**Hand-over: slot power supply for a rack server**

The customer builds rack servers that run on two supplies sharing the load. They need a slim hot-plug power supply module that a technician can change from the rear aisle, without tools, while its partner carries the server. Volume is 200,000 a year.

**Electrical**
- Input 200 to 277 V AC or 380 V DC.
- Output 800 W at 12 V, plus 2 A of 12 V standby.
- Rides through a 10 ms input gap at full load.
- Reinforced insulation from input to output to IEC 62368-1; Class A emissions in the bay.

**Bay (fixed; seen from the aisle)**
- Module 68 mm wide and 40.4 mm high. Only catches and contacts may reach beyond that.
- Blind connector takes a card edge 55 wide and 1.6 thick, centred 32 mm from the left side, underside 4 mm up, ending 195.3 mm behind the module's face. The last 12 mm must be clear of the case.
- A lug, its edge rounded 1 mm, needs the top left corner free, 4 wide and 3.6 deep, from 150 mm back. It must refuse an upside-down module.
- A catch window in the right wall starts 6 mm behind the face, near the top.
- Nothing of ours more than 35 mm in front of the face in service.

**Cord**
- Keyed 400 V AC/DC coupler. Its inlet is 23.2 x 30.6 mm at the flange and sees 50 N in and out.

**Use**
- Up to 0.9 kg. Release by one thumb, 15 N at most. Pull on the module up to 80 N.
- Intake air up to 50 °C comes from inside the server and leaves at the aisle, at most 20 K warmer.
- Disk drives share the chassis and dislike vibration.
- The technician must see that the output is good.

We are a power-electronics maker with board assembly and test in house. Outside suppliers cover machining, casting, moulding, stamping, folding, extrusion, rubber, die-cutting, plating, heat treatment and catalogue parts.

---

**What the bay leaves**

800 W at 12 V is 67 A, and that current has to reach a card edge at the back. Input is about 900 W, so I allow 100 W of heat. At a 15 K rise that needs 100 / (1.09 × 1005 × 15) = 6.1 l/s of air. I design the grip for 100 N and the inlet for 60 N, to have something over the brief's 80 and 50 N.

The main board carries the card edge, so its underside sits 4 mm up. Its top is at 5.6 mm, and under a 0.8 mm cover there is 33.2 mm of height above it. That decides much of the rest. A 40 mm fan can't stand over the board at the back, so it goes at the aisle face, ahead of the board, and draws air through a grille around the card edge. A 30 mm fan would fit over the board, but with only 56% of the frontal area. The 40 × 28 fan is rated 13 l/s in free air, so I need under half of that.

The inlet goes beside the fan, upright: 40 + 23.2 = 63.2 mm of the 68. Lying down it would need 70.6.

**A 40 mm fan in a 40.4 mm module**

Two 0.8 mm sheets and the fan make 41.6 mm, which is too much. So the case is cut away at the fan. The case itself is 39.6 high, and the fan's corners stand in the openings from 0.4 to 40.4 mm. Between its corners the fan is only 38.6 high, so a 19 mm lip of the floor can run under it with 0.3 mm to spare. The top is cut away altogether.

The case is galvanised steel: a base with floor and left wall, a cover with top and right wall, a front panel, a divider between fan and inlet, and a rear grille. At 200,000 a year all five come from progressive dies. That asks for one thickness, inside bend radii of 0.8 mm, and webs no narrower than the sheet. An aluminium tube would need its openings machined one by one. Sheet of 1.2 mm would add about 0.4 × 43,000 mm² × 7.85 mg/mm³ = 135 g and break the mass limit.

The panel holds the fan by four rubber grommets. Shouldered screws squeeze each from 4.9 to 4.3 mm, so an assembler can't crush them and pass the vibration on.

**Current and heat**

The peak of 277 V AC is 392 V, so a boost stage feeds a bus of about 410 V. A resonant half bridge and a 16:1 transformer follow. The bulk capacitor is 470 µF, 500 V. It is 50 mm long, so it lies down. A 10 ms gap takes 9 J and drops the bus to √(410² − 2 × 9 / 0.00047) = 360 V, where the half bridge must still regulate. A small flyback transformer makes the standby supply.

Six power devices lose 23 W. Bolting them to the case wall would put live parts against 0.8 mm of steel, which spreads heat poorly. They go on an extruded aluminium sink, 85 mm long with its fins along the air, over a silicone pad. The sink is tied to primary ground, so it is live. Folded polycarbonate film lines the floor and walls, and a second film lies under the cover.

At the output, the rectifiers sit on both sides of the transformer and their return current, 52 A, has to cross it. In four layers of 3 oz foil at 5 A/mm² that takes a strip 25 mm wide on every layer, under a transformer full of pins. A tinned copper bar goes over the top instead. Its strip is 10.5 × 1.2 mm, which is 4.1 A/mm² (8 in its short pins), and it stands in the air and cools the rectifiers too.

Both boards are bare for 9 mm between input and output. At 1 mm per 100 V, doubled, 410 V needs 8.2 mm. Slots lie under the two chips whose lands reach into that gap.

**Catch, grip and cord**

The latch is one stamped strip of 420 stainless. A leg is riveted inside the cover's right wall. It carries a hook that stands 2 mm out, and a tongue that comes out above the inlet into a moulded thumb tab. Pushing the tab left bends the leg. I estimate 8 N for 2.6 mm at the hook, still to be measured. At the first rivet hole that gives 8 × 73 / 1.66 = 350 MPa, about where soft stainless yields, so the strip is formed soft and then hardened. The hook's load lies outboard of the leg, so a pull on a latched module tips the hook further into its window. A sliding bolt with a coil spring would do the same job with more pieces.

The grip is a moulded nylon loop across the fan, on pivots in an ear of the base and an ear of the divider. It leaves an opening 34.8 mm wide and 22 mm deep. It stands level in service and also folds up, and then ends at 19.2 + 21 = 40.2 mm. A loop 2 mm longer would give the fingers more room, but would stand 1.8 mm above the module when folded.

The bought inlet snaps into the panel. The panel is welded to floor, left wall and divider, and pegs and a screw tie it to the cover, so the plug's force spreads. For radio noise there are two filter chokes, and a stainless spring in the left wall whose fingers touch the bay. The cover has a 4 × 3.6 mm rebate for the lug; upside down, a full corner meets the lug. A green lamp in the panel shows that the output is good. It ends 50.2 mm from the module's left side and the thumb tab starts at 50.7 mm; a tab 3.4 mm further left would hide most of the lamp. That leaves 7.3 mm between the tab and the module's right side. A thumb is thicker, so it reaches out past that side.

**Putting it together**

Standoffs go into the base. Earthing spring, divider and panel are welded in. Then come handle, grommets, lamp and fan; the last two need the open case. The liner goes in, and the soldered board with its sink is screwed down over it. The thin leads are sleeved and tied to the bulk capacitor, the inlet snaps in with its wires on, and the earth lug goes on its own M4 stud. The latch is riveted to the cover on the bench. The cover comes down 2 mm to the right of its place and slides left onto the panel's pegs. The grille, seven countersunk screws and the cover's labels follow.

**Check against the brief**

- Output, standby, input range, load sharing and live swap: to be tested.
- 10 ms gap: to be tested. The energy is there, but a capacitor 20% low takes the bus to 347 V, and ripple takes it lower. Whether the half bridge regulates there must be worked out.
- Insulation and emissions: to be tested. The bare gap is 9 mm; the chips across it need their own data checked.
- Width and height: not shown. Nominal size is 68 and 40.4 mm, with nothing in hand for tolerances. These must be added up, and the case narrowed and the fan lowered to suit. The fan sets the height and sits on rubber, so the first units must be gauged.
- Card edge, lug corner and catch position: met. 12.3 mm of card is clear, and the hook's face is 6.5 mm back.
- Reach in front: met, 28 of 35 mm. Folded up, the handle ends 0.2 mm below the module's top.
- Mass: 0.78 of 0.9 kg by calculation. Output rectifiers, output capacitors and other small board parts aren't in the model, so their mass must be checked before I call it met.
- Thumb force: to be tested; estimate 8 N. The thumb's room must be tried in the server too, since I don't know what stands to the right of the bay.
- Pull of 80 N and plug force of 50 N: to be tested. The handle's bar works at about 39 MPa under 100 N, but its rivets also bend the 0.8 mm ears. That stress has to be calculated before release; if the ears yield, they need stiffening.
- Air: to be tested with 50 °C at the intake, parts' temperatures included; 15 K at 6.1 l/s.
- Vibration: to be tested.
- Output signal: to be tested. Seen straight on, the lamp is clear of the thumb tab by 0.5 mm, and it shows from the left or from above. From the right the tab still hides it, so it needs a light guide out past the tab and clear of the tab's travel, unless the customer rules that view out.
- Cord: met by the bought keyed inlet, 400 V and 23.2 x 30.6 mm at the flange.
- Change without tools: thumb tab and handle are there for it, but it stays open until the customer says what stands beside the bay.
- Volume: not shown. The processes suit it, but suppliers' capacity and our assembly time must be worked out.

Some weak spots stay open, and I don't accept burrs. The tapped collars for the M2.5 screws have walls of only 0.4 mm, so their stripping torque must be measured and the screwdrivers set well below it. Base and cover are too limp to tumble, and edges left as stamped would cut a technician's hands once the dies wear. So both dies have a station that coins the outer edges, which adds to their price, and first articles must be felt for burrs. Short hops of board foil at the rectifiers and card edge run well over 5 A/mm²; their heating must be calculated, and copper added where they get too hot.

design.py (build123d, millimetres) builds the pieces and their assembly, and ends with product, the parts list, where each made piece names the folder of its shop programs. Its other words: bodies: what moves as one, the first standing still; joins: how the copies of a body hold; joints: a tree, each at 0 in the pose drawn; holds_by: the pair that keeps a setting, or hand, or load; flexible: thin and springy; stops: copies that meet at the end of a range; cables: drawn only; order: each copy with the way it comes from, and how far; show: about six seconds of the product at work; set: formed after fitting; part_of: the larger machine; in_place: wound, tied or threaded where it sits; limbs: a latch, tab or flap that bends as part of its piece; yearly: how many are made in a year; spec: the ratings, loads, sizes and flows of such a product; tools: tool points with their payload. Part 1 of 2:

FILE: design.py
"""800 W hot-plug server power supply for 277 V AC or 380 V DC."""
from math import cos, radians, sin, tan

from build123d import *


# Case. The origin is its front left bottom corner; the card edge points to +y. Places on a wall are (y, z).
WIDTH, LENGTH, HEIGHT = 68, 183, 39.6
T = 0.8  # sheet thickness, and inside radius of the bends
R = 2 * T  # outside radius of the bends
RELIEF, PLAY = 1, 0.2
KEY_X, KEY_Y, KEY_Z = 4, 150, 36  # a rebate in the rear top left corner keys the unit in its bay
RIM_Z, SKIRT_Z = 6.5, 31  # the base's right rim and the cover's left flange
COVER_TABS, COVER_TAB_W, COVER_TAB_L = (11.5, 91, 168.5), 7, 1.2
PANEL_Y, GRILLE_Y = 17, 174.5  # the flanges of panel and grille end here
WELD_Y = 9.5  # the panel's spot-welded flanges end here
COVER_SCREWS_LEFT = [(37, 34.6), (140, 34.6)]
GRILLE_SCREWS = [(178, 12), (178, 29)]
PANEL_SCREW_RIGHT = (13, 16.8)
PEGS, PANEL_STOP, PEG_D, PEG_H = [(4.4, 10.3), (4.4, 23.3), (4.4, 34.4)], (46.2, 2.2), 2.2, 0.4
SIDE_WINDOW, SIDE_WINDOW_SIZE = (6.2, 16.8), (6, 3.2)
SCREW_D, SCREW_L, SCREW_HEAD, SCREW_HOLE, COLLAR_H = 2.5, 3, 4, 2.9, 0.9  # sheet and drawn collar give 1.7 of thread
RIVET_D, RIVET_PLAY, RIVET_FLARE, RIVET_HEAD = 2.5, 0.1, 1.2, 4.2
VENT, VENT_PITCH, VENTS, VENT_Z = 4.2, 5, (12, 6), 22.9
SPRING_Y, SPRING_ZS, SPRING_T, SPRING_W, SPRING_L, SPRING_RAMP = 50, (11, 18, 25), 0.3, 3, 12, 10
SPRING_TIP, SPRING_RETURN = 3.2, 28  # the tips turn back into the wall

# Fan and its guard
FAN, FAN_DEPTH, FAN_HOLES, FAN_FLAT, FAN_BORE, FAN_FLANGE = 40, 28, 32, 20, 37.5, 3
FAN_X, FAN_Y, FAN_Z = 21.9, 2.3, 20.4
FAN_HUB, ROTOR_Y, FAN_LEAD = 24.5, 11, (-18.4, 10.6)
FAN_WAIST, LIP_W = 38.6, 19  # the fan's height between its corners, and the lip of the floor that runs out under it
FAN_GAP = 0.5  # between the fan's corners and the floor's edges
GUARD_D, SPOKE_W, SPOKE_R, PAD_CORNER, PAD_R, PAD_IN, PAD_JAW = 21.2, 1.6, 9, 1.8, 2, 9.8, 14
KEYHOLE_W = 4  # the mouth through which a grommet is pushed in
GROMMET_D, GROMMET_NECK, GROMMET_FRONT = 7.6, 4.8, 2
SHOULDER_D, SHOULDER_L, FAN_THREAD, SQUEEZE = 3.8, GROMMET_FRONT + FAN_Y, 6, 0.3  # the screws' shoulders set the grommets' squeeze
FAN_CORNERS = [(FAN_X + u * FAN_HOLES / 2, FAN_Z + v * FAN_HOLES / 2) for v in (1, -1) for u in (-1, 1)]

# Handle
PIVOT_Y, PIVOT_Z, EAR_R, EAR_RIB = -7, 19.2, 3.2, 1.8
PIVOT_D, TENON_D = 3, 2  # of the shouldered pivot rivets
HANDLE_W, HANDLE_REACH, HANDLE_H, ARM_W, BAR_W, HANDLE_WALL = 2 * FAN_X, 21, 5, 4.5, 6, 1.2
POCKET_R, POCKET_FLOOR_R = 0.8, HANDLE_WALL / 2  # the pockets' corners, and their floors' edges
LUG_W, LUG_H, LUG_FRONT, LUG_BACK, WASHER_T, WASHER_D = 6.3, 12, 5, 4.6, 0.5, 6

# Inlet and lamp
INLET_X, INLET_Z, INLET_CUT, INLET_DEPTH = 55.5, 15.6, (18, 24.6), 17
CONTACTS, CONTACT_TAIL = [(1.4, 7), (1.4, -7), (-2.6, 0)], 5  # live, neutral, earth
SOCKET_FLOOR = 9  # the y at which the blades leave the housing
EARTH_STUD, EARTH_D, LUG_T = (24.5, 30), 4, 0.8  # in the divider; the lug lies between toothed washers
LAMP_X, LAMP_Y, LAMP_Z, LAMP_HOLE, LAMP_NOTCHES = 48.7, 4, 35.9, 4, 7

# Latch
LATCH_Z, TONGUE_Z, LATCH_LEFT, LATCH_RIGHT = 37.4, 34.1, 56.6, 66.9  # the z are the undersides of its two plates
SLOT_X, SLOT_Z = 53.5, 37
HOOK_Y, HOOK_L, HOOK_OUT = 6.5, 7, 2
LATCH_RIVETS, LATCH_FOOT, LATCH_ROOT, LATCH_SWING = [(53, 30.6), (63, 30.6)], 18, 50.5, 3.5
LATCH_R, STEP_Y, STEP_ANGLE = 2.5 * T, -2, 75  # outside radius of its bends, and the step down to the tongue
KNEE_END, KNEE_RELIEF = 34, 2.5  # the bend between plate and leg ends in a round relief
TAB_X, TAB_Y, TAB_W, TAB_L, TAB_H, STUD_H = 55.8, -14, 9, 12, 4.8, 0.4
TONGUE_W, TONGUE_L, BARB = 4.6, 9, 0.2

# Films: x, y, width, length
LABEL_T, LABEL, SERIAL = 0.1, (8, 54, 50, 124), (8, 42, 39, 8)
LINER_T, TOP_LINER = 0.25, (3, 33, 61, 116)

# Boards, heat sink and return bar
BOARD_X, BOARD_Y, BOARD_Z, BOARD_T, BOARD_EAR = (2, 65), (31, 181.5), 4, 1.6, (56, 23.4)
DECK, BOARD_PADS = BOARD_Z + BOARD_T, [(9, 115), (40, 104)]
EDGE_X, EDGE_W, EDGE_END = 32, 55, 195.3  # the card edge, to the server maker's own slot
BOARD_SCREWS, STANDOFF_D = [(6, 34.8), (61, 93), (61, 27.3), (6, 178.3), (50.5, 178.3)], 4.2
CARD_X, CARD_END, CARD_L, CARD_H, CARD_T = 62.8, 181, 80, 31.5, 1.2  # the upright control board; its pins' tails stand 2.2 out of its back
BARRIER_Y, BARRIER_W = 145, 9  # both boards are bare here: reinforced creepage for 450 V
SLOT_W, OPTO_X, OPTO_SLOT, ISOLATOR_H, ISOLATOR_SLOT = 2, 33.5, 11, 21, 15  # slots under the two chips whose lands reach into the barrier
HEADERS, HEADER_PITCH, HEADER_HOLE = {"primary": (110.5, 6), "secondary": (164.8, 8)}, 2.54, 1  # between the boards: y, and pins in a row
SINK_X, SINK_Y, SINK_WEB, SINK_THREAD, SINK_FOOT = 14, (42, 127), 4, 5.2, 4.4
FIN_T, FIN_L, FIN_PITCH, FINS, HOOD_L = 1.2, 5.2, 4.4, 7, 6
SINK_PINS, PIN_D, PIN_HOLE, PIN_DEPTH, DEVICE_HOLE, PAD_T = [(10.4, 72), (10.4, 122)], 2, 1.95, 4, 19.5, 0.3
SINK_H, DEVICE_X, LEAD_X, LEAD_OUT = DEVICE_HOLE + 2.5 * FIN_PITCH + FIN_T / 2, SINK_X + PAD_T, 2.7, 1.2
BAR_T, BAR_SPAN, BAR_L, BAR_H, BAR_FIN, BAR_PIN, BAR_PITCH = 1.2, 43.2, 10.5, 29.2, (33, 13), 1.8, 3.6
# Power devices on the sink: y and package
DEVICES = {"live leg": (47.2, "TO-220AB"), "neutral leg": (59.2, "TO-220AB"), "boost diode": (70, "TO-220AC"),
           "boost switch": (84, "TO-247"), "high switch": (101.5, "TO-247"), "low switch": (118.5, "TO-247")}
TO_220, LEAD_KNEE = ("TO-220AB", "TO-220AC"), 3.6  # three leads and two; a middle lead is formed so far forward, for creepage
PACKAGES = {"TO-247": (16, 21, 5, 6.2, 5), **dict.fromkeys(TO_220, (10, 15.5, 4.6, 2.8, 1.3))}  # width, height, thickness, hole from the top, thickness there
PLACES = {"neutral tab": (60.7, 35.2), "live tab": (60.7, 41.2), "fuse": (36.4, 36.8), "first choke": (49.4, 53.2), "second choke": (27.7, 53.2), "boost choke": (35.8, 71),
          "bulk capacitor": (42, 80.4), "gate transformer": (23.8, 113), "resonant choke": (7.4, 134.3), "main transformer": (29.5, 150), "standby transformer": (52.5, BARRIER_Y),
          "return bar": (29.5, 158.8), "output choke": (30.3, 169.5), **{name: (DEVICE_X, y) for name, (y, package) in DEVICES.items()}}
# Leads about a part's place: x, y, diameter
LEADS = {"TO-247": [(LEAD_X, y, 1.2) for y in (-5.45, 0, 5.45)], "TO-220AC": [(LEAD_X, y, 0.8) for y in (-2.54, 2.54)],
         "TO-220AB": [(LEAD_X, 2.54, 0.8), (LEAD_X + LEAD_KNEE, 0, 0.8), (LEAD_X, -2.54, 0.8)],
         "tab": [(-2.5, 0, 1.1), (2.5, 0, 1.1)], "fuse": [(0, -3.8, 0.8), (0, 3.8, 0.8)], "filter choke": [(x, y, 1) for y in (-6, 6) for x in (3, -3)],
         "boost choke": [(-6, -5, 1.1), (-6, 5, 1.1)], "bulk capacitor": [(-5, 0, 1.2), (5, 0, 1.2)],
         "gate transformer": [(x, y, 0.6) for x, y in ((2.6, 1), (2.6, 3.6), (0, -3.6), (-2.6, -3.6), (-2.6, 3.6), (0, 3.6))], "resonant choke": [(3, 0, 1.1), (-3, 0, 1.1)],
         "main transformer": [(-10.5, -11.5, 1.2), (-2.5, -11.5, 1.2), *[(x, y, 1.7) for x in (-11, -2, 2, 11) for y in (4.4, 7.8, 11.2)]],
         "standby transformer": [(-6, -5.5, 0.7), (-1.5, -5.5, 0.7), (3, -5.5, 0.7), (6, -5.5, 0.7), (4.5, 5.5, 0.7), (0, 5.5, 0.7)],
         "return bar": [(u * BAR_SPAN / 2, v * BAR_PITCH, 2.1) for u in (-1, 1) for v in (-1, 0, 1)], "output choke": [(x, y, 1.7) for y in (-3.5, 3.5) for x in (-3.4, 0, 3.4)]}
LEADS |= {name: LEADS[kind] for name, kind in [*[(name, package) for name, (y, package) in DEVICES.items()], ("first choke", "filter choke"), ("second choke", "filter choke"), ("live tab", "tab"), ("neutral tab", "tab")]}
LEAD_PLAY, MAINS_TAB, RECEPTACLE_H = 0.3, (4.8, 0.8, 8.5), 18
FAN_PLUG, LAMP_PLUG, PLUG_Z, PLUG_PITCH = 172.4, 165.4, 33, 2  # the y of pin 1 on the control board
BULK_R, SLEEVE_D, SLEEVE_BORE, SLEEVE_Y = 15, 3.8, 3, (41, 147)  # each lead is sleeved before its plug is fitted
TIE_W, TIE_T, TIE_YS = 2.5, 1, (91, 126)  # two ties hold the sleeves to the bulk capacitor, which lies on a pad as thick as they are
BULK_X, BULK_Z, SLEEVE_REACH = PLACES["bulk capacitor"][0], DECK + TIE_T + BULK_R, BULK_R + SLEEVE_D / 2
SLEEVES = {name: (BULK_X + SLEEVE_REACH * cos(radians(angle)), BULK_Z + SLEEVE_REACH * sin(radians(angle))) for name, angle in (("fan", 55), ("lamp", 41))}
SLEEVE_R, SLEEVE_RISE = 7, (7, 15)  # the fan's sleeve bends round to the fan's corner, and rises from there between these x

BOTTOM, TOP = (Align.CENTER, Align.CENTER, Align.MIN), (Align.CENTER, Align.CENTER, Align.MAX)
LEFT, RIGHT, FORE, AFT, DOWN, UP = (-1, 0, 0), (1, 0, 0), (0, -1, 0), (0, 1, 0), (0, 0, -1), (0, 0, 1)

# Forms of the stamped pieces: kind, a point of the face that they stand on or sink into, and that face's normal
BASE_FORMS = [*[("screw seat", (0, *p), LEFT) for p in COVER_SCREWS_LEFT + GRILLE_SCREWS], ("pivot seat", (0, PIVOT_Y, PIVOT_Z), LEFT)]
COVER_FORMS = [*[("screw seat", (WIDTH, *p), RIGHT) for p in [PANEL_SCREW_RIGHT] + GRILLE_SCREWS], *[("rivet seat", (WIDTH, *p), RIGHT) for p in LATCH_RIVETS],
               *[("collar", (R, *p), RIGHT) for p in COVER_SCREWS_LEFT], ("peg", (*PANEL_STOP, HEIGHT - T), DOWN)]
PANEL_FORMS = [("collar", (WIDTH - R, *PANEL_SCREW_RIGHT), LEFT), *[("peg", (WIDTH - T, *p), RIGHT) for p in PEGS]]
DIVIDER_FORMS = [("pivot seat", (HANDLE_W, PIVOT_Y, PIVOT_Z), RIGHT)]
GRILLE_FORMS = [("collar", (x, *p), way) for x, way in ((R, RIGHT), (WIDTH - R, LEFT)) for p in GRILLE_SCREWS]
SEATS = {"screw seat": (SCREW_HEAD, SCREW_HOLE), **{kind: (d + RIVET_FLARE, d + RIVET_PLAY) for kind, d in (("rivet seat", RIVET_D), ("pivot seat", TENON_D))}}


def front(y):
    """The plane at y with x and z as its axes; it extrudes to the front."""
    return Plane.XZ.offset(-y)


def side(x):
    """The plane at x with y and z as its axes; it extrudes to the right."""
    return Plane.YZ.offset(x)


def outline(*corners):
    """A polygon; a corner's third number is its radius."""
    with BuildSketch() as sketch:
        Polygon(*[c[:2] for c in corners], align=None)
        for u, v, radius in (c for c in corners if c[2:] and c[2]):
            fillet(sketch.vertices().sort_by_distance((u, v, 0))[0], radius)
    return sketch.sketch


def span(u0, u1, v0, v1, radius=0):
    """A rectangle between two pairs of coordinates."""
    return outline((u0, v0, radius), (u1, v0, radius), (u1, v1, radius), (u0, v1, radius))


def turned(*corners):
    """An outline of radii and heights, revolved about z."""
    with BuildPart() as part:
        with BuildSketch(Plane.XZ):
            add(outline(*corners))
        revolve()
    return part.part


def bend(start, along, corner, t=T, r=R):
    """A right-angled bend of thickness t and outside radius r, about the axis from start, bulging toward corner."""
    with BuildPart() as part:
        with BuildSketch(Plane(start, corner, along)):
            Circle(r)
            Circle(r - t, mode=Mode.SUBTRACT)
            Rectangle(2 * r, 2 * r, rotation=-45, align=Align.MIN, mode=Mode.INTERSECT)
        extrude(amount=Vector(along).length)
    return part.part


def formed(blank, forms):
    """Adds tapped collars, half-sheared pegs and countersinks to a sheet piece."""
    with BuildPart() as part:
        add(blank)
        for kind, at, normal in forms:
            with Locations(Plane(at, z_dir=normal)):
                if kind == "collar":
                    Cylinder((SCREW_D + T) / 2, COLLAR_H, align=BOTTOM)
                    Cylinder(SCREW_D / 2, 2 * COLLAR_H, mode=Mode.SUBTRACT)
                elif kind == "peg":
                    Cylinder(PEG_D / 2, PEG_H, align=BOTTOM)
                    with Locations((0, 0, -T)):
                        Cylinder(PEG_D / 2, PEG_H, align=BOTTOM, mode=Mode.SUBTRACT)
                else:
                    CounterSinkHole(SEATS[kind][1] / 2, SEATS[kind][0] / 2, T, 90)
    return part.part


# ---- Sheet metal

def make_base():
    """Floor, cut away at the fan's corners and with a lip between them, left wall with the handle's ear, and a low right rim."""
    cut_x, cut_y, right = FAN_X + FAN / 2 + FAN_GAP, FAN_Y + FAN_DEPTH + FAN_GAP, WIDTH - T - R
    lip = [(FAN_X + u * LIP_W / 2, y, 0.5) for u, y in ((-1, cut_y), (-1, 0), (1, 0), (1, cut_y))]
    notches = [(y - COVER_TAB_W / 2 - 0.5, y + COVER_TAB_W / 2 + 0.5) for y in COVER_TABS]
    rim = [PANEL_Y + 0.5, *notches[1], *notches[2], LENGTH]
    with BuildPart() as base:
        with BuildSketch():
            add(outline((cut_x, 0, 0.5), (right, 0), (right, LENGTH), (R, LENGTH), (R, cut_y), *lip, (cut_x, cut_y, 0.5)))
            add(span(right - 2, WIDTH - T - PLAY, 0, notches[0][0], 0.4))
            for y0, y1 in [(notches[0][0], rim[0])] + notches[1:]:
                add(span(right - RELIEF, WIDTH, y0, y1, 0.5), mode=Mode.SUBTRACT)
            with Locations(*BOARD_SCREWS):
                Circle(STANDOFF_D / 2, mode=Mode.SUBTRACT)
        extrude(amount=T)
        with BuildSketch(side(0)):
            add(outline((0, R, 0.5), (LENGTH, R), (LENGTH, KEY_Z - T, 1), (KEY_Y, KEY_Z - T, 1), (KEY_Y, HEIGHT, 1), (0, HEIGHT, 1)))
            with Locations((0, PIVOT_Z)):
                SlotCenterToCenter(-2 * PIVOT_Y, 2 * EAR_R)
            for z in SPRING_ZS:
                add(span(SPRING_Y - SPRING_L - SPRING_TIP - 1, SPRING_Y + 0.5, z - SPRING_W / 2 - 0.4, z + SPRING_W / 2 + 0.4, 0.4), mode=Mode.SUBTRACT)
        extrude(amount=T)
        add(bend((R, cut_y, R), (0, LENGTH - cut_y, 0), (-1, 0, -1)))
        with BuildSketch(side(WIDTH - R)):
            add(outline((rim[0], R), (LENGTH, R), (LENGTH, RIM_Z, 1), (rim[0], RIM_Z, 1)))
        extrude(amount=T)
        for y0, y1 in zip(rim[::2], rim[1::2]):
            add(bend((right, y0, R), (0, y1 - y0, 0), (1, 0, -1)))
    return formed(base.part, BASE_FORMS)


def make_cover():
    cut_x, cut_y, z, tab = FAN_X + FAN / 2 + 0.7, FAN_Y + FAN_DEPTH + 0.6, HEIGHT - R, COVER_TAB_W / 2
    window, key, knee = (HOOK_Y - 0.8, HOOK_Y + HOOK_L + 0.5), KEY_Y + RELIEF, KEY_Z - T + R
    with BuildPart() as cover:
        with BuildSketch(Plane.XY.offset(HEIGHT - T)):
            add(outline((cut_x, 0, 0.5), (WIDTH - R, 0), (WIDTH - R, LENGTH), (KEY_X + R, LENGTH), (KEY_X + R, KEY_Y), (T + R, KEY_Y), (T + R, cut_y), (cut_x, cut_y, 0.5)))
            add(span(KEY_X, KEY_X + R + RELIEF, KEY_Y, key, 0.4), mode=Mode.SUBTRACT)
        extrude(amount=T)
        with BuildSketch(side(WIDTH - T)):
            add(outline((0, T, 0.5), (LENGTH, T, 0.5), (LENGTH, z), (0, z)))
            add(span(*window, SLOT_Z, HEIGHT, 0.4), mode=Mode.SUBTRACT)
            for y in COVER_TABS:
                add(span(y - tab - RELIEF, y + tab + RELIEF, 0, R + 0.5, 0.4), mode=Mode.SUBTRACT)
                add(span(y - tab, y + tab, R, R + 1))
            with Locations(*PEGS):
                Circle(PEG_D / 2 + PLAY, mode=Mode.SUBTRACT)
            with Locations(SIDE_WINDOW):
                RectangleRounded(*SIDE_WINDOW_SIZE, 0.4, mode=Mode.SUBTRACT)
        extrude(amount=T)
        for y0, y1 in ((0, window[0]), (window[1], LENGTH)):
            add(bend((WIDTH - R, y0, z), (0, y1 - y0, 0), (1, 0, 1)))
        for y in COVER_TABS:
            add(bend((WIDTH - R, y - tab, R), (0, COVER_TAB_W, 0), (1, 0, -1)))
            with BuildSketch():
                add(outline((WIDTH - R, y - tab), (WIDTH - R, y + tab), (WIDTH - R - COVER_TAB_L, y + tab, 0.5), (WIDTH - R - COVER_TAB_L, y - tab, 0.5)))
            extrude(amount=T)
        with BuildSketch(side(T)):  # the flange starts low behind the fan, where the leads come out
            add(outline((cut_y, z), (cut_y, KEY_Z, 0.5), (cut_y + 2.5, KEY_Z, 0.5), (cut_y + 2.5, SKIRT_Z, 1), (KEY_Y, SKIRT_Z, 1), (KEY_Y, z)))
        extrude(amount=T)
        add(bend((T + R, cut_y, z), (0, KEY_Y - cut_y, 0), (-1, 0, 1)))
        add(bend((KEY_X + R, key, z), (0, LENGTH - key, 0), (-1, 0, 1)))
        with BuildSketch(side(KEY_X)):
            add(span(key, LENGTH, knee, z))
        extrude(amount=T)
        add(bend((KEY_X + T - R, key, knee), (0, LENGTH - key, 0), (1, 0, -1)))
        with BuildSketch(Plane.XY.offset(KEY_Z - T)):
            add(outline((KEY_X + T - R, key), (KEY_X + T - R, LENGTH), (0, LENGTH, 0.5), (0, key, 0.5)))
        extrude(amount=T)
    return formed(cover.part, COVER_FORMS)


def guard():
    """The fan guard about its middle: a disc, and four swept spokes to rounded pads with keyholes for the grommets."""
    edge, hole, rim, spoke = FAN_X - T - R, FAN_HOLES / 2, FAN / 2, PAD_IN + SPOKE_W / 2
    shoulder, root = [(edge, rim - PAD_CORNER, 0), (edge - 0.8, rim, PAD_R)], PAD_IN + SPOKE_W
    mouth = KEYHOLE_W / cos(radians(45)) / 2  # each side of the mouth lies so far above or below the diagonal
    with BuildSketch() as quarter:
        add(outline((PAD_IN, hole), (PAD_IN, rim), (rim, rim), (rim, PAD_IN), (PAD_JAW + 1.4, PAD_IN, PAD_R), (PAD_JAW, PAD_JAW - mouth, 1),
                    (hole + mouth / 2, hole - mouth / 2), (hole - mouth / 2, hole + mouth / 2), (root, root + mouth)))
        with Locations((hole, hole)):
            Circle(GROMMET_NECK / 2, mode=Mode.SUBTRACT)
        with BuildLine():
            FilletPolyline((spoke, hole), (spoke, spoke), (PAD_IN / 2, PAD_IN / 2), radius=SPOKE_R)
        trace(line_width=SPOKE_W)
    with BuildSketch() as sketch:
        Circle(GUARD_D / 2)
        with PolarLocations(0, 4):
            add(quarter.sketch)
        fillet([corner for corner in sketch.vertices() if abs(corner.X) < spoke and abs(corner.Y) > rim - 1], PAD_R)
        fillet([corner for corner in sketch.vertices() if Vector(corner).length < GUARD_D / 2 + 0.1], T / 2)
        add(outline(*[(u * x, v * z, r) for u, v in ((1, 1), (-1, 1), (-1, -1), (1, -1)) for x, z, r in shoulder[::u * v]]), mode=Mode.INTERSECT)
    return sketch.sketch

def make_front_panel():
    """Fan guard, inlet and lamp holes, and flanges to both walls, to the floor and to the divider, which take the plug's force."""
    right, post, pad, top, foot = WIDTH - T - R, HANDLE_W + R, HANDLE_W - T - R, HEIGHT - T, T + R
    z0, z1, z2, z3 = (FAN_Z + v for v in (PAD_CORNER - FAN / 2, -PAD_IN, PAD_IN, FAN / 2 - PAD_CORNER))
    with BuildPart() as panel:
        with BuildSketch(front(T)):
            with Locations((FAN_X, FAN_Z)):
                add(guard())
            add(outline((pad, z0), (pad + RELIEF, foot), (right, foot), (right, SLOT_Z), (SLOT_X, SLOT_Z, 0.4), (SLOT_X, top, 0.4), (pad + 1.5, top), (pad, z3), (pad, z2), (post, z2), (post, z1), (pad, z1)))
            with Locations((INLET_X, INLET_Z)):
                RectangleRounded(*INLET_CUT, 1.5, mode=Mode.SUBTRACT)
            with Locations((LAMP_X, LAMP_Z)):
                Circle(LAMP_HOLE / 2, mode=Mode.SUBTRACT)
            with Locations((LAMP_X, top)), GridLocations(LAMP_NOTCHES, 0, 2, 1):
                RectangleRounded(RELIEF, 2.6, 0.4, mode=Mode.SUBTRACT)
        extrude(amount=T)
        for x, low, high in ((T, z0, z1), (T, z2, z3), (HANDLE_W, z1 + RELIEF, z2 - RELIEF)):
            add(bend((x + R, R, low), (0, 0, high - low), (-1, -1, 0)))
            with BuildSketch(side(x)):
                add(outline((R, low), (WELD_Y, low, 1), (WELD_Y, high, 1), (R, high)))
            extrude(amount=T)
        add(bend((pad + RELIEF, R, foot), (right - pad - 2 * RELIEF, 0, 0), (0, -1, -1)))
        with BuildSketch(Plane.XY.offset(T)):
            add(outline((pad + RELIEF, R), (right - RELIEF, R), (right - RELIEF, WELD_Y, 1), (pad + RELIEF, WELD_Y, 1)))
        extrude(amount=T)
        add(bend((right, R, foot), (0, 0, SLOT_Z - foot), (1, -1, 0)))
        with BuildSketch(side(WIDTH - R)):
            add(outline((R, foot), (PANEL_Y, foot, 1), (PANEL_Y, SLOT_Z, 1), (R, SLOT_Z)))
            with Locations(SIDE_WINDOW):
                RectangleRounded(*SIDE_WINDOW_SIZE, 0.4, mode=Mode.SUBTRACT)
        extrude(amount=T)
    return formed(panel.part, PANEL_FORMS)


def make_divider():
    """A channel between fan and inlet, whose rib and ear stand out of the panel; it is spot-welded to floor and panel."""
    x, end, rib, (z0, z1) = HANDLE_W + T, FAN_Y + FAN_DEPTH, FAN_FLAT / 2 - RELIEF, (T + R, HEIGHT - T - R)
    start = PANEL_STOP[1] + PEG_D / 2 + 0.1  # the top flange bears on the cover's peg
    with BuildPart() as divider:
        with BuildSketch(side(HANDLE_W - T)):
            add(span(start, end, z0, z1))
            add(span(-EAR_RIB, start + 1, FAN_Z - rib, FAN_Z + rib, 0.5))
            with Locations((0, PIVOT_Z)):
                SlotCenterToCenter(-2 * PIVOT_Y, 2 * EAR_R)
            with Locations(EARTH_STUD):
                Circle(EARTH_D / 2, mode=Mode.SUBTRACT)
        extrude(amount=T)
        for y, z, way, low, width in ((WELD_Y + RELIEF, z0, -1, T, 6.5), (start, z1, 1, HEIGHT - R, 2.8)):
            add(bend((x, y, z), (0, end - y, 0), (-1, 0, way)))
            with BuildSketch(Plane.XY.offset(low)):
                add(outline((x, y), (x + width, y, 0.5), (x + width, end, 0.5), (x, end)))
            extrude(amount=T)
    return formed(divider.part, DIVIDER_FORMS)


def make_rear_grille():
    """Square vents over an arch for the card edge, which also lets air in under the board."""
    z0, z1, left, right, top, key_x, key_z = RIM_Z + 1.5, KEY_Z - 3, T + R, WIDTH - T - R, HEIGHT - T - PLAY, KEY_X + T + PLAY, KEY_Z - T - PLAY
    vents = [Pos(WIDTH / 2, VENT_Z) * place for place in GridLocations(VENT_PITCH, VENT_PITCH, *VENTS).local_locations]
    with BuildPart() as grille:
        with BuildSketch(front(LENGTH)):
            add(outline((left, T + PLAY, 0.5), (right, T + PLAY, 0.5), (right, top, 0.5), (key_x, top, 0.5), (key_x, key_z, 0.5), (left, key_z, 0.5)))
            with Locations(*[vent for vent in vents if vent.position.X > key_x + VENT or vent.position.Y < key_z - VENT]):
                RectangleRounded(VENT, VENT, 0.5, mode=Mode.SUBTRACT)
            add(span(EDGE_X - EDGE_W / 2 - 0.5, EDGE_X + EDGE_W / 2 + 0.5, 0, DECK + 1.5, 0.5), mode=Mode.SUBTRACT)
        extrude(amount=T)
        for x, axis, way in ((T, T + R, -1), (WIDTH - R, WIDTH - T - R, 1)):
            add(bend((axis, LENGTH - R, z0), (0, 0, z1 - z0), (way, 1, 0)))
            with BuildSketch(side(x)):
                add(outline((LENGTH - R, z0), (LENGTH - R, z1), (GRILLE_Y, z1, 1), (GRILLE_Y, z0, 1)))
            extrude(amount=T)
    return formed(grille.part, GRILLE_FORMS)


def make_latch():
    """A spring leg along the right wall, a plate with the hook, and a stepped tongue whose barbs bite into the tab."""
    knee, spine, crown, end = PANEL_Y + 1, WIDTH - T - LATCH_R, LATCH_Z + T - LATCH_R, LATCH_RIVETS[1][0] + 5
    left, right, tip = TAB_X - TONGUE_W / 2, TAB_X + TONGUE_W / 2, TAB_Y - TONGUE_L
    high, low, foot = LATCH_Z + T / 2, TONGUE_Z + T / 2, STEP_Y - (LATCH_Z - TONGUE_Z) / tan(radians(STEP_ANGLE))
    with BuildPart() as latch:
        with BuildSketch(side(WIDTH - R)):
            add(outline((knee, crown), (knee, LATCH_FOOT, 1), (end, LATCH_FOOT, 2), (end, crown, 2)))
            with Locations(*LATCH_RIVETS):
                Circle((RIVET_D + RIVET_PLAY) / 2, mode=Mode.SUBTRACT)
            with Locations((KNEE_END + KNEE_RELIEF, crown)):
                Circle(KNEE_RELIEF, mode=Mode.SUBTRACT)
        extrude(amount=T)
        add(bend((spine, knee, crown), (0, KNEE_END - knee, 0), (1, 0, 1), r=LATCH_R))
        with BuildSketch(Plane.XY.offset(LATCH_Z)):
            add(outline((LATCH_LEFT, 0), (LATCH_RIGHT, 0), (LATCH_RIGHT, HOOK_Y, 0.5), (WIDTH + HOOK_OUT, HOOK_Y, 0.4), (WIDTH + HOOK_OUT, HOOK_Y + 1.5, 0.5),
                        (spine, HOOK_Y + HOOK_L + 2), (spine, KNEE_END), (spine - 4, KNEE_END, 1), (LATCH_LEFT, HOOK_Y, 3)))
        extrude(amount=T)
        with BuildSketch(side(LATCH_LEFT)):
            with BuildLine():
                FilletPolyline((0, high), (STEP_Y, high), (foot, low), (foot - 1.4, low), radius=LATCH_R - T / 2)
            trace(line_width=T)
        extrude(amount=LATCH_RIGHT - LATCH_LEFT)
        with BuildSketch(Plane.XY.offset(TONGUE_Z)):
            add(outline((LATCH_RIGHT, foot - 1.3), (LATCH_LEFT, foot - 1.3), (LATCH_LEFT, -5.6, 2), (left - 1.2, -9, 2), (left - 1.2, TAB_Y, 0.4), (left, TAB_Y), (left, tip, 1),
                        (right, tip, 1), (right, TAB_Y), (right + 1.7, TAB_Y, 0.4), (right + 1.7, -11, 2), (LATCH_RIGHT, -6.5, 1.5)))
            with Locations((TAB_X, tip + TONGUE_L / 2)), GridLocations(0, 3.5, 1, 2):
                Polygon((-TONGUE_W / 2, -1), (TONGUE_W / 2, -1), (TONGUE_W / 2 + BARB, 1), (-TONGUE_W / 2 - BARB, 1), align=None)
        extrude(amount=T)
    return latch.part


def make_earthing_spring():
    """Three fingers that stand 1.3 out of the left wall until the bay presses them in; the origin is their root on the wall's inside."""
    mid, low, high = SPRING_T / 2, SPRING_ZS[0] - SPRING_W / 2, SPRING_ZS[-1] + SPRING_W / 2
    crest = mid - SPRING_L * tan(radians(SPRING_RAMP))
    with BuildPart() as spring:
        with BuildSketch(Plane.XY.offset(low)):
            with BuildLine():
                FilletPolyline((mid, 7), (mid, 0), (crest, -SPRING_L), (crest + SPRING_TIP * tan(radians(SPRING_RETURN)), -SPRING_L - SPRING_TIP), radius=1.5)
            trace(line_width=SPRING_T)
        extrude(amount=high - low)
        with BuildSketch(side(0)):
            for z0, z1 in zip(SPRING_ZS, SPRING_ZS[1:]):
                add(span(-2 * SPRING_L, 2, z0 + SPRING_W / 2, z1 - SPRING_W / 2, 1))
        extrude(amount=SPRING_L, both=True, mode=Mode.SUBTRACT)
    return spring.part


# ---- Mouldings

def ear_seat():
    """The recess in a lug for its ear, about the pivot; its two edges stop the handle level and folded."""
    return outline((-EAR_R, -EAR_R, EAR_R - 0.4), (LUG_H, -EAR_R), (LUG_H, LUG_H), (-LUG_H, LUG_H), (-LUG_H, LUG_BACK), (-EAR_R, LUG_BACK))


def make_handle():
    """A cored loop on two lugs; its origin is the middle of the pivot axis."""
    w, h, bar, wall = HANDLE_W / 2, HANDLE_H / 2, -HANDLE_REACH, HANDLE_WALL
    arm, lug, pocket = w - ARM_W, w - LUG_W, w - 10
    with BuildPart() as lugs:
        with BuildSketch():
            add(span(lug, w, -LUG_FRONT, LUG_BACK))
        extrude(amount=LUG_H / 2, both=True, taper=1)
        with BuildSketch(front(0)):
            add(outline((w, -LUG_H / 2), (w, LUG_H / 2), (w - 2.5, LUG_H / 2), (lug, h), (lug, -h), (w - 2.5, -LUG_H / 2)))
        extrude(amount=LUG_H, both=True, mode=Mode.INTERSECT)
        with BuildSketch(side(0)):  # clears the panel as the handle folds
            Polygon((LUG_BACK, 0), (LUG_BACK, LUG_H), (LUG_BACK - EAR_R, LUG_H), align=None)
        extrude(amount=w, mode=Mode.SUBTRACT)
        mirror(about=Plane.YZ)
    with BuildPart() as pockets:
        with BuildSketch(Plane.XY.offset(h)):
            for corners in ([(w - wall, -LUG_FRONT - wall), (arm + wall, -LUG_FRONT - wall), (arm + wall, bar + BAR_W - 0.6), (w - wall, bar + 3.6)],
                            [(pocket, bar + wall), (w - 3, bar + wall), (w - 1.8, bar + 2.6), (arm, bar + BAR_W - wall), (pocket, bar + BAR_W - wall)]):
                add(outline(*[(x, y, POCKET_R) for x, y in corners]))
            mirror(about=Plane.YZ)
        extrude(amount=1.4 - HANDLE_H, taper=1)
        fillet(pockets.edges().group_by(Axis.Z)[0], POCKET_FLOOR_R)
    with BuildPart() as core:  # under the ribbed middle
        with BuildSketch(Plane.XY.offset(-h)):
            add(span(1 - pocket, pocket - 1, bar + wall, bar + BAR_W - wall, POCKET_R))
        extrude(amount=HANDLE_H - 1.8, taper=1)
        fillet(core.edges().group_by(Axis.Z)[-1], POCKET_FLOOR_R)
    with BuildPart() as handle:
        with BuildSketch():
            add(outline((0, bar), (w - 2.5, bar, 0.5), (w, bar + 2.5, 0.5), (w, 0), (lug, 0), (lug, -LUG_FRONT), (arm, -LUG_FRONT - 3, 2), (arm, bar + BAR_W + 2, 1), (arm - 2, bar + BAR_W, 1), (0, bar + BAR_W)))
            mirror(about=Plane.YZ)
        extrude(amount=h, both=True, taper=1)
        add(lugs.part)
        with BuildSketch(side(w - T - WASHER_T), side(-w)):
            add(ear_seat())
        extrude(amount=T + WASHER_T, mode=Mode.SUBTRACT)
        with BuildSketch(side(0)):
            Circle((PIVOT_D + PLAY) / 2)
        extrude(amount=w, both=True, mode=Mode.SUBTRACT)
        add([pockets.part, core.part], mode=Mode.SUBTRACT)
        with Locations((0, bar + BAR_W / 2, h)), GridLocations(0, 2.2, 1, 2):
            Box(2 * pocket - 2.8, 1.1, 0.3, align=TOP, mode=Mode.SUBTRACT)
    return handle.part


def tab_face():
    """The drafted right face of the tab, about its middle."""
    return Plane((TAB_W / 2 - TAB_L / 2 * tan(radians(1)), -TAB_L / 2, 0), (sin(radians(1)), cos(radians(1)), 0), (cos(radians(1)), -sin(radians(1)), 0))


def make_release_tab():
    """Thumb piece with a studded face; its origin is the mouth of the tongue's slot."""
    w, h, left = TAB_W / 2, TAB_H / 2, -TAB_W / 2 - 0.6
    with BuildPart() as tab:
        with BuildSketch(front(0)):
            add(outline((left, -h, 0.5), (w - 2.6, -h), (w - 1.2, -h - 0.7), (w, -h - 0.7), (w, h + 0.7), (w - 1.2, h + 0.7), (w - 2.6, h), (left, h, 0.5)))
        extrude(amount=TAB_L, taper=1)
        with BuildSketch(front(0)):
            add(span(-2.4, 1.4, h - 1, h + 0.7))
        extrude(amount=TAB_L - 2, taper=1)
        with BuildSketch():
            Polygon((left, 2.4 - TAB_L), (left, -TAB_L), (left + 2, -TAB_L), align=None)
        extrude(amount=TAB_H, both=True, mode=Mode.SUBTRACT)
        with BuildSketch(tab_face()):
            with GridLocations(2.3, 1.9, 5, 3):
                Rectangle(1.5, 1.2)
        extrude(amount=STUD_H, taper=15)
        with BuildSketch(front(0)):
            Rectangle(TONGUE_W - 0.08, T)
        extrude(amount=TONGUE_L + 0.5, mode=Mode.SUBTRACT)
    return tab.part


# ---- Films

def film(width, length, thickness):
    with BuildPart() as part:
        with BuildSketch():
            RectangleRounded(width, length, 1, align=Align.MIN)
        extrude(amount=thickness)
    return part.part


def make_rating_label():
    return film(*LABEL[2:], LABEL_T)


def make_serial_label():
    return film(*SERIAL[2:], LABEL_T)


def make_hub_label():
    with BuildPart() as label:
        Cylinder(GUARD_D / 2 - 0.6, LABEL_T, align=BOTTOM)
    return label.part


def make_top_liner():
    return film(*TOP_LINER[2:], LINER_T)


def make_liner():
    """Insulating trough under and beside the boards."""
    start, end, latch, tips = BOARD_Y[0], GRILLE_Y - 1, LATCH_RIVETS[1][0] + 8, SPRING_Y - SPRING_L + 2
    left, right, z = T + 0.4, WIDTH - R - 0.05, T + R  # the walls' outer faces
    with BuildPart() as liner:
        with BuildSketch(Plane.XY.offset(T)):
            add(span(left + R, right - R, start, end))
            with Locations(*BOARD_SCREWS[:2]):
                Circle(STANDOFF_D / 2 + 0.1, mode=Mode.SUBTRACT)
        extrude(amount=LINER_T)
        with BuildSketch(side(left)):
            add(outline((start, z), (end, z), (end, SKIRT_Z - 0.5, 1), (tips, SKIRT_Z - 0.5, 1), (tips, RIM_Z + 2, 1), (start, RIM_Z + 2, 1)))
        with BuildSketch(side(right - LINER_T)):
            add(outline((start, z), (end, z), (end, LATCH_Z, 1), (latch, LATCH_Z, 1), (latch, LATCH_FOOT - 0.5, 1), (start, LATCH_FOOT - 0.5, 1)))
        extrude(amount=LINER_T)
        for x, way in ((left + R, -1), (right - R, 1)):
            add(bend((x, start, z), (0, end - start, 0), (way, 0, -1), LINER_T))
    return liner.part


def make_thermal_pad():
    """One insulating strip behind all power devices; it lies as y and z do on the sink."""
    with BuildPart() as pad:
        with BuildSketch():
            add(span(*SINK_Y, 2, DEVICE_HOLE + 7.5, 0.5))
            with Locations(*[(y, DEVICE_HOLE) for y, package in DEVICES.values()]):
                Circle(1.6, mode=Mode.SUBTRACT)
        extrude(amount=PAD_T)
    return pad.part


# ---- Boards and heat sink

def board_outline():
    (x0, x1), (y0, y1), left, right = BOARD_X, BOARD_Y, EDGE_X - EDGE_W / 2, EDGE_X + EDGE_W / 2
    with BuildSketch() as sketch:
        add(outline((x0, y0, 1), (BOARD_EAR[0], y0, 1), (*BOARD_EAR, 1), (x1, BOARD_EAR[1], 1), (x1, y1, 1), (right, y1, 0.5), (right, EDGE_END - 1), (right - 1, EDGE_END),
                    (left + 1, EDGE_END), (left, EDGE_END - 1), (left, y1, 0.5), (x0, y1, 1)))
        with Locations((OPTO_X, BARRIER_Y)):
            SlotOverall(OPTO_SLOT, SLOT_W, mode=Mode.SUBTRACT)
    return sketch.sketch


def header_holes(y, pins):
    return [(CARD_X - CARD_T - HEADER_PITCH * (1.5 - row), y + HEADER_PITCH * (k - pins // 2)) for k in range(pins) for row in (0, 1)]


def make_main_board():
    """The power board, whose end is the card edge."""
    with BuildPart() as board:
        with BuildSketch():
            add(board_outline())
            with Locations(*BOARD_SCREWS):
                Circle(1.6, mode=Mode.SUBTRACT)
            with Locations(*SINK_PINS):
                Circle((PIN_D + LEAD_PLAY) / 2, mode=Mode.SUBTRACT)
            with Locations(*[hole for header in HEADERS.values() for hole in header_holes(*header)]):
                Circle(HEADER_HOLE / 2, mode=Mode.SUBTRACT)
            for name, (x, y) in PLACES.items():
                for u, v, d in LEADS[name]:
                    with Locations((x + u, y + v)):
                        Circle((d + LEAD_PLAY) / 2, mode=Mode.SUBTRACT)
        extrude(amount=BOARD_T)
    return board.part


def make_control_board():
    with BuildPart() as card:
        add(film(CARD_L, CARD_H, CARD_T))
        with BuildSketch():
            with Locations((CARD_END - BARRIER_Y, ISOLATOR_H)):
                SlotOverall(ISOLATOR_SLOT, SLOT_W, rotation=90)
        extrude(amount=CARD_T, mode=Mode.SUBTRACT)
    return card.part


def sink_section():
    """The extruded section; z = 0 is the board's top."""
    web, tips, foot = SINK_X - SINK_WEB, SINK_X - SINK_WEB - FIN_L, SINK_PINS[0][0]
    with BuildSketch() as section:
        add(span(foot - SINK_FOOT / 2, foot + SINK_FOOT / 2, 0, PIN_DEPTH))
        add(span(web, SINK_X, 2, SINK_H))
        add(span(SINK_X - SINK_THREAD, web, DEVICE_HOLE - FIN_PITCH / 2, DEVICE_HOLE + FIN_PITCH / 2))
        for k in range(FINS):
            add(span(tips, web, SINK_H - k * FIN_PITCH - FIN_T, SINK_H - k * FIN_PITCH))
        add(span(SINK_X, SINK_X + HOOD_L, SINK_H - FIN_T, SINK_H))
        fillet(section.vertices(), 0.5)
    return section.sketch


def make_heat_sink():
    """Finned web that carries the bridge, the boost stage and the half bridge; its pins tie it to primary ground."""
    with BuildPart() as sink:
        with BuildSketch(front(SINK_Y[1])):
            add(sink_section())
        extrude(amount=SINK_Y[1] - SINK_Y[0])
        with BuildSketch(side(SINK_X)):
            with Locations(*[(y, DEVICE_HOLE) for y, package in DEVICES.values()]):
                Circle(1.5)
        extrude(amount=-SINK_THREAD, mode=Mode.SUBTRACT)
        with Locations(*SINK_PINS):
            Cylinder(PIN_HOLE / 2, PIN_DEPTH, align=BOTTOM, mode=Mode.SUBTRACT)
    return sink.part


def make_return_bar():
    """A copper bridge over the main transformer: it joins the sources of both rectifier rows, and gives their heat to the air."""
    r, half, (fin_w, fin_l) = 2 * BAR_T, BAR_L / 2, BAR_FIN
    x, z = (BAR_SPAN + BAR_T) / 2 - r, BAR_H - r  # the bends' axes
    with BuildPart() as bar:
        with BuildSketch(side((BAR_SPAN - BAR_T) / 2)):
            add(outline((-half, z), (-half, 0, 0.6), (half, 0, 0.6), (half, z)))
            with GridLocations(BAR_PITCH, 0, 3, 1):
                add(outline((-BAR_PIN / 2, 0), (-BAR_PIN / 2, -BOARD_T - LEAD_OUT, 0.6), (BAR_PIN / 2, -BOARD_T - LEAD_OUT, 0.6), (BAR_PIN / 2, 0)))
        extrude(amount=BAR_T)
        add(bend((x, -half, z), (0, BAR_L, 0), (1, 0, 1), BAR_T, r))
        with BuildSketch(Plane.XY.offset(BAR_H - BAR_T)):
            add(outline((0, -half), (x, -half), (x, half), (fin_w / 2, half, 1), (fin_w / 2, half + fin_l, 2), (0, half + fin_l)))
        extrude(amount=BAR_T)
        mirror(about=Plane.YZ)
    return bar.part

# ---- Bought parts on the main board; z = 0 is the board's top

def with_leads(body, name, top):
    with BuildPart() as part:
        add(body)
        for x, y, d in LEADS[name]:
            with Locations((x, y, top)):
                Cylinder(d / 2, top + BOARD_T + LEAD_OUT, align=TOP)
    return part.part


def make_device(package):
    width, height, thickness, hole, tab = PACKAGES[package]
    foot = DEVICE_HOLE + hole - height
    with BuildPart() as body:
        with BuildSketch(side(0)):
            with Locations((0, foot + height / 2)):
                RectangleRounded(width, height, 0.5)
            with Locations((0, DEVICE_HOLE)):
                Circle(1.7, mode=Mode.SUBTRACT)
        extrude(amount=thickness)
        with BuildSketch(side(tab)):
            add(span(-width, width, DEVICE_HOLE - 3.7, DEVICE_HOLE + hole))
        extrude(amount=thickness, mode=Mode.SUBTRACT)
        if package == "TO-220AB":  # the middle lead's knee
            with BuildSketch(front(0)):
                add(span(LEAD_X - 0.5, LEAD_X + LEAD_KNEE + 0.5, foot - 0.5, foot))
            extrude(amount=0.5, both=True)
    return with_leads(body.part, package, foot)


def toroid(name, outside, bore, width, turn):
    """A wound ring that stands on a plate."""
    with BuildPart() as body:
        with Locations(Rot(0, 0, turn)):
            Box(min(outside, 19), width, 1.5, align=BOTTOM)
            with Locations(Location((0, width / 2, outside / 2 + 1), (90, 0, 0))):
                add(turned(*[(d / 2, z, (outside - bore) / 5) for d, z in ((bore, 0), (outside, 0), (outside, width), (bore, width))]))
    return with_leads(body.part, name, 0)


def cored(name, width, length, height, rails=None):
    """A ferrite core round its winding, on a bobbin's pin rails, which may be narrower."""
    yoke = length / 6
    with BuildPart() as body:
        Box(rails or width, length, 1.5, align=BOTTOM)
        with Locations((0, 0, height / 2 + 0.5)):
            Box(width, length - 2, height * 0.65)
        with BuildSketch(front(0)):
            add(span(yoke - width / 2, width / 2 - yoke, 1, height, min(width, height) / 5))
        extrude(amount=length / 2 - 1 - yoke, both=True)
    return with_leads(body.part, name, 0)


def make_fuse():
    """A sleeved 5 x 20 cartridge that stands on one lead; the other comes down beside it."""
    (x, y0, d), (x, y1, d), top = *LEADS["fuse"], 24
    with BuildPart() as body:
        with Locations((x, y1, 1)):
            Cylinder(2.9, top - 2, align=BOTTOM)
        with Locations((x, (y0 + y1) / 2, top)):
            Box(1.5 * d, y1 - y0 + 1.5 * d, d, align=BOTTOM)
    return with_leads(body.part, "fuse", top)


def make_mains_tab():
    """IEC 61210 quick-connect tab 4.8 x 0.8 on two pins."""
    with BuildPart() as tab:
        Box(*MAINS_TAB, align=BOTTOM)
        Box(6.5, 1.4, 2, align=BOTTOM)
    return with_leads(tab.part, "tab", 0)


def make_receptacle():
    """The insulated crimp receptacle on a mains wire, whose rolled springs stand 0.1 closer than the tab is thick."""
    width, thickness, height = MAINS_TAB
    with BuildPart() as receptacle:
        with Locations((0, 0, 2)):
            Box(7, 4, 9, align=BOTTOM)
            Cylinder(1.9, RECEPTACLE_H - 2, align=BOTTOM)
        Box(width, thickness - 0.1, height, align=BOTTOM, mode=Mode.SUBTRACT)
    return receptacle.part


def make_bulk_capacitor():
    """30 x 50, lying along y behind its bent leads."""
    r, z = BULK_R, BULK_Z - DECK
    with BuildPart() as body:
        with Locations(Location((0, 2.1, z), (-90, 0, 0))):
            add(turned((0, 0), (r, 0, 1), (r, 3), (r - 0.8, 4), (r, 5), (r, 50, 1), (0, 50)))
        with Locations(*[(x, 0.8, z) for x, y, d in LEADS["bulk capacitor"]]):
            Box(1.4, 3, 1.4)
    return with_leads(body.part, "bulk capacitor", z)


def make_bent_sleeve():
    """It covers the fan's lead from the frame on, past the live sink and the fuse; it lies as in the case."""
    (x, z), y = SLEEVES["fan"], SLEEVE_Y[0] - SLEEVE_R
    with BuildPart() as sleeve:
        with BuildLine() as path:
            FilletPolyline((SLEEVE_RISE[0], y, FAN_Z + FAN_LEAD[1]), (SLEEVE_RISE[1], y, z), (x, y, z), (x, SLEEVE_Y[1], z), radius=SLEEVE_R)
        with BuildSketch(front(SLEEVE_Y[1])), Locations((x, z)):
            Circle(SLEEVE_D / 2)
            Circle(SLEEVE_BORE / 2, mode=Mode.SUBTRACT)
        sweep(path=path.line)
    return sleeve.part


def make_cable_tie():
    """Drawn tight round the bulk capacitor and both sleeves; x and z are the case's."""
    rounds = [((BULK_X, BULK_Z), BULK_R), *[(centre, SLEEVE_D / 2) for centre in SLEEVES.values()]]
    with BuildPart() as tie:
        with BuildSketch(front(0)):
            for grow, mode in ((TIE_T, Mode.ADD), (0, Mode.SUBTRACT)):
                make_hull([Pos(centre) * Edge.make_circle(r + grow) for centre, r in rounds], mode=mode)
        extrude(amount=TIE_W / 2, both=True)
        with Locations(Location((BULK_X, 0, BULK_Z), (0, -45, 0)) * Pos(Z=BULK_R + TIE_T / 2)):  # its head
            Box(4.5, 4.5, 3.5, align=BOTTOM)
    return tie.part


# ---- Other bought parts

def make_fan_frame():
    """40 x 28 fan housing with its motor hub and guide vanes; the axis is y."""
    lug = FAN_FLAT / 2
    with BuildPart() as frame:
        with BuildSketch(front(0)):
            Circle(FAN_WAIST / 2)
            Rectangle(FAN_FLAT, FAN_WAIST)
            Rectangle(FAN, FAN_FLAT)
            with GridLocations(FAN_HOLES, FAN_HOLES, 2, 2):
                Circle(3.3)
        extrude(amount=-FAN_DEPTH)
        with BuildSketch(front(0), front(FAN_DEPTH - FAN_FLANGE)):
            with PolarLocations(0, 4):
                add(outline((lug, lug), (FAN / 2, lug), (FAN / 2, FAN / 2, 3), (lug, FAN / 2)))
        extrude(amount=-FAN_FLANGE)
        with BuildSketch(front(0)):
            Circle(FAN_BORE / 2)
            with GridLocations(FAN_HOLES, FAN_HOLES, 2, 2):
                Circle(1.5)
            with Locations(FAN_LEAD):
                Circle(1.3)
        extrude(amount=-FAN_DEPTH, mode=Mode.SUBTRACT)
        with BuildSketch(front(0)):
            with PolarLocations(FAN_HUB / 2 - 0.5, 8, 22), Locations(Rot(0, 0, 58)):
                Rectangle(9.9, 0.6, align=(Align.MIN, Align.CENTER))
        extrude(amount=-4)
        with Locations(front(0)):
            Cylinder(FAN_HUB / 2, ROTOR_Y - 0.5, align=TOP)
            Cylinder(4, ROTOR_Y + 12, align=TOP)  # bearing tube
    return frame.part


def make_fan_rotor():
    length, hub = FAN_DEPTH - ROTOR_Y - 1, FAN_HUB / 2 - 0.5
    with BuildSketch() as blade:
        add(span(hub - 1, FAN_BORE / 2 - 0.5, -0.7, 0.7))
    with BuildPart() as rotor:
        Cylinder(hub, length, align=BOTTOM)
        with PolarLocations(0, 5):
            add(Solid.extrude_linear_with_rotation(blade.face().moved(Pos(Z=1)), (0, 0, 0), (0, 0, length - 2), 60))
        Cylinder(4.05, 12.1, align=BOTTOM, mode=Mode.SUBTRACT)
    return rotor.part


def make_grommet():
    """Fan isolator before it is squeezed; z = 0 is the panel's face."""
    bore, neck, rim, back, face = SHOULDER_D / 2, GROMMET_NECK / 2, GROMMET_D / 2, -FAN_Y - SQUEEZE, GROMMET_FRONT + SQUEEZE
    return turned((bore, back), (3.3, back), (3.3, -T), (neck, -T), (neck, 0), (rim, 0), (rim, face, 0.6), (bore, face))


def make_inlet():
    """Keyed 400 V inlet with its shroud; the origin is the middle of the panel's cut-out, on the panel's face."""
    w, h = INLET_CUT[0] / 2 - 0.1, INLET_CUT[1] / 2 - 0.1
    with BuildPart() as inlet:
        with BuildSketch(front(0)):
            add(span(-11, 12.2, -15.3, 15.3, 2.5))
        extrude(amount=2)
        with BuildSketch(front(-2)):
            add(outline((-11.2, -10.9, 1.2), (-7.7, -10.9), (-1.2, -13.5, 3), (9.9, -13.5, 3), (9.9, 13.5, 3), (-1.2, 13.5, 3), (-7.7, 10.9), (-11.2, 10.9, 1.2)))
        extrude(amount=8.5)
        with BuildSketch(front(0)):
            RectangleRounded(2 * w, 2 * h, 1.5)
        extrude(amount=-INLET_DEPTH)
        with BuildSketch(side(0)):  # snap claws
            Polygon((T, h), (T, h + 0.6), (T + 4, h), align=None)
            mirror(about=Plane.XZ)
        extrude(amount=4, both=True)
        with BuildSketch(front(-0.8)):
            add(outline((-9.7, -9.3), (-7.4, -9.3), (-0.9, -12, 2), (8.3, -12, 1.5), (8.3, 12, 1.5), (-0.9, 12, 2), (-7.4, 9.3), (-9.7, 9.3)))
        extrude(amount=10, mode=Mode.SUBTRACT)
        with BuildSketch(front(SOCKET_FLOOR)):  # the socket goes on behind the panel
            add(outline((-7.8, -8.5), (-0.9, -11.2), (7.8, -11.2, 1), (7.8, 11.2, 1), (-0.9, 11.2), (-7.8, 8.5)))
        extrude(amount=SOCKET_FLOOR + 1, mode=Mode.SUBTRACT)
        with BuildSketch(front(SOCKET_FLOOR)):  # walls that key the plug and shield the contacts
            add(outline((-5.7, 0), (-5.7, 5), (-3.7, 5), (-3.7, 8.2), (-0.6, 9.6), (-0.6, 3.6), (3.4, 3.6), (3.4, 10.3), (4.7, 10.3), (4.7, 2.4), (-0.9, 2.4), (-2.6, 3.9), (-4.7, 3.9), (-4.7, 0)))
            mirror(about=Plane.XZ)
        extrude(amount=SOCKET_FLOOR + 8.3)
        with BuildSketch(front(-5.8)):  # the catch behind which the plug's own latch drops
            add(span(-9.7, -8.3, -2.7, 2.7))
        extrude(amount=2.5)
        with BuildSketch(front(SOCKET_FLOOR)):
            with Locations(*CONTACTS):
                Rectangle(0.8, 2.8)
        extrude(amount=SOCKET_FLOOR - INLET_DEPTH, mode=Mode.SUBTRACT)
    return inlet.part


def make_contact(lead):
    """A blade that ends in a solder tab; the earth's is longer, and makes first."""
    with BuildPart() as blade:
        with BuildSketch(side(-0.4)):
            add(span(-2.5 - lead, INLET_DEPTH + CONTACT_TAIL + lead, -1.4, 1.4, 0.4))
        extrude(amount=0.8)
    return blade.part


def make_lamp_holder():
    """It snaps behind the panel, and over the lamp's flange; z = 0 is the panel's face."""
    return turned((1.5, 1 - LAMP_Y), (1.9, 1 - LAMP_Y), (1.9, -LAMP_Y), (1.6, -LAMP_Y), (1.7, -LAMP_Y - 0.8), (1.9, -LAMP_Y - 0.8), (2.2, -LAMP_Y), (2.3, -T), (LAMP_HOLE / 2, -T), (LAMP_HOLE / 2, 0), (2.6, 0), (2.6, 1.4, 0.5), (1.5, 1.4))


def make_lamp():
    with BuildPart() as lamp:
        add(turned((0, 0), (1.9, 0), (1.9, 1), (1.5, 1), (1.5, 5.2, 1.4), (0, 5.2)))
        with GridLocations(2.5, 0, 2, 1):
            Box(0.5, 0.5, 4, align=TOP)
    return lamp.part


def recessed(blank, top, width):
    """Sinks a cross recess into a screw's head."""
    with BuildPart() as cross:
        Cone(width / 6, width / 2, width / 2, align=TOP)
        with BuildSketch():
            Rectangle(width, width / 4)
            Rectangle(width / 4, width)
        extrude(amount=-width, mode=Mode.INTERSECT)
    return blank - Pos(Z=top) * cross.part


def make_pan_screw(length):
    return recessed(turned((0, -length), (1.15, -length), (1.5, 0.4 - length), (1.5, 0), (2.8, 0), (2.8, 2.4, 1.4), (0, 2.4)), 2.4, 3.4)


def make_case_screw():
    r = SCREW_D / 2
    return recessed(turned((0, -SCREW_L), (r - 0.3, -SCREW_L), (r, 0.3 - SCREW_L), (r, r - SCREW_HEAD / 2), (SCREW_HEAD / 2, 0), (0, 0)), 0, 2.4)


def make_rivet(d, grip):
    """Semi-tubular rivet as set; z = 0 is its tail, flared flush into a countersink."""
    r, flare = d / 2, (d + RIVET_FLARE) / 2
    return turned((0, -1.2), (r - 0.4, -1.2), (r - 0.4, r - flare), (flare - 0.4, 0), (flare, 0), (r, r - flare), (r, -grip), (RIVET_HEAD / 2, -grip), (RIVET_HEAD / 2, -grip - 0.7, 0.5), (0, -grip - 0.7))


def ring(outside, bore, height):
    return turned((bore / 2, 0), (outside / 2, 0), (outside / 2, height), (bore / 2, height))


def make_earth_lug():
    with BuildPart() as lug:
        add(ring(8, EARTH_D + 0.3, LUG_T))
        with Locations((3.5, 0, 0)):
            Box(3, 2.8, LUG_T, align=(Align.MIN, Align.CENTER, Align.MIN))
        with Locations((8, 0, 1.5)):
            Cylinder(1.6, 4, rotation=(0, 90, 0))
    return lug.part
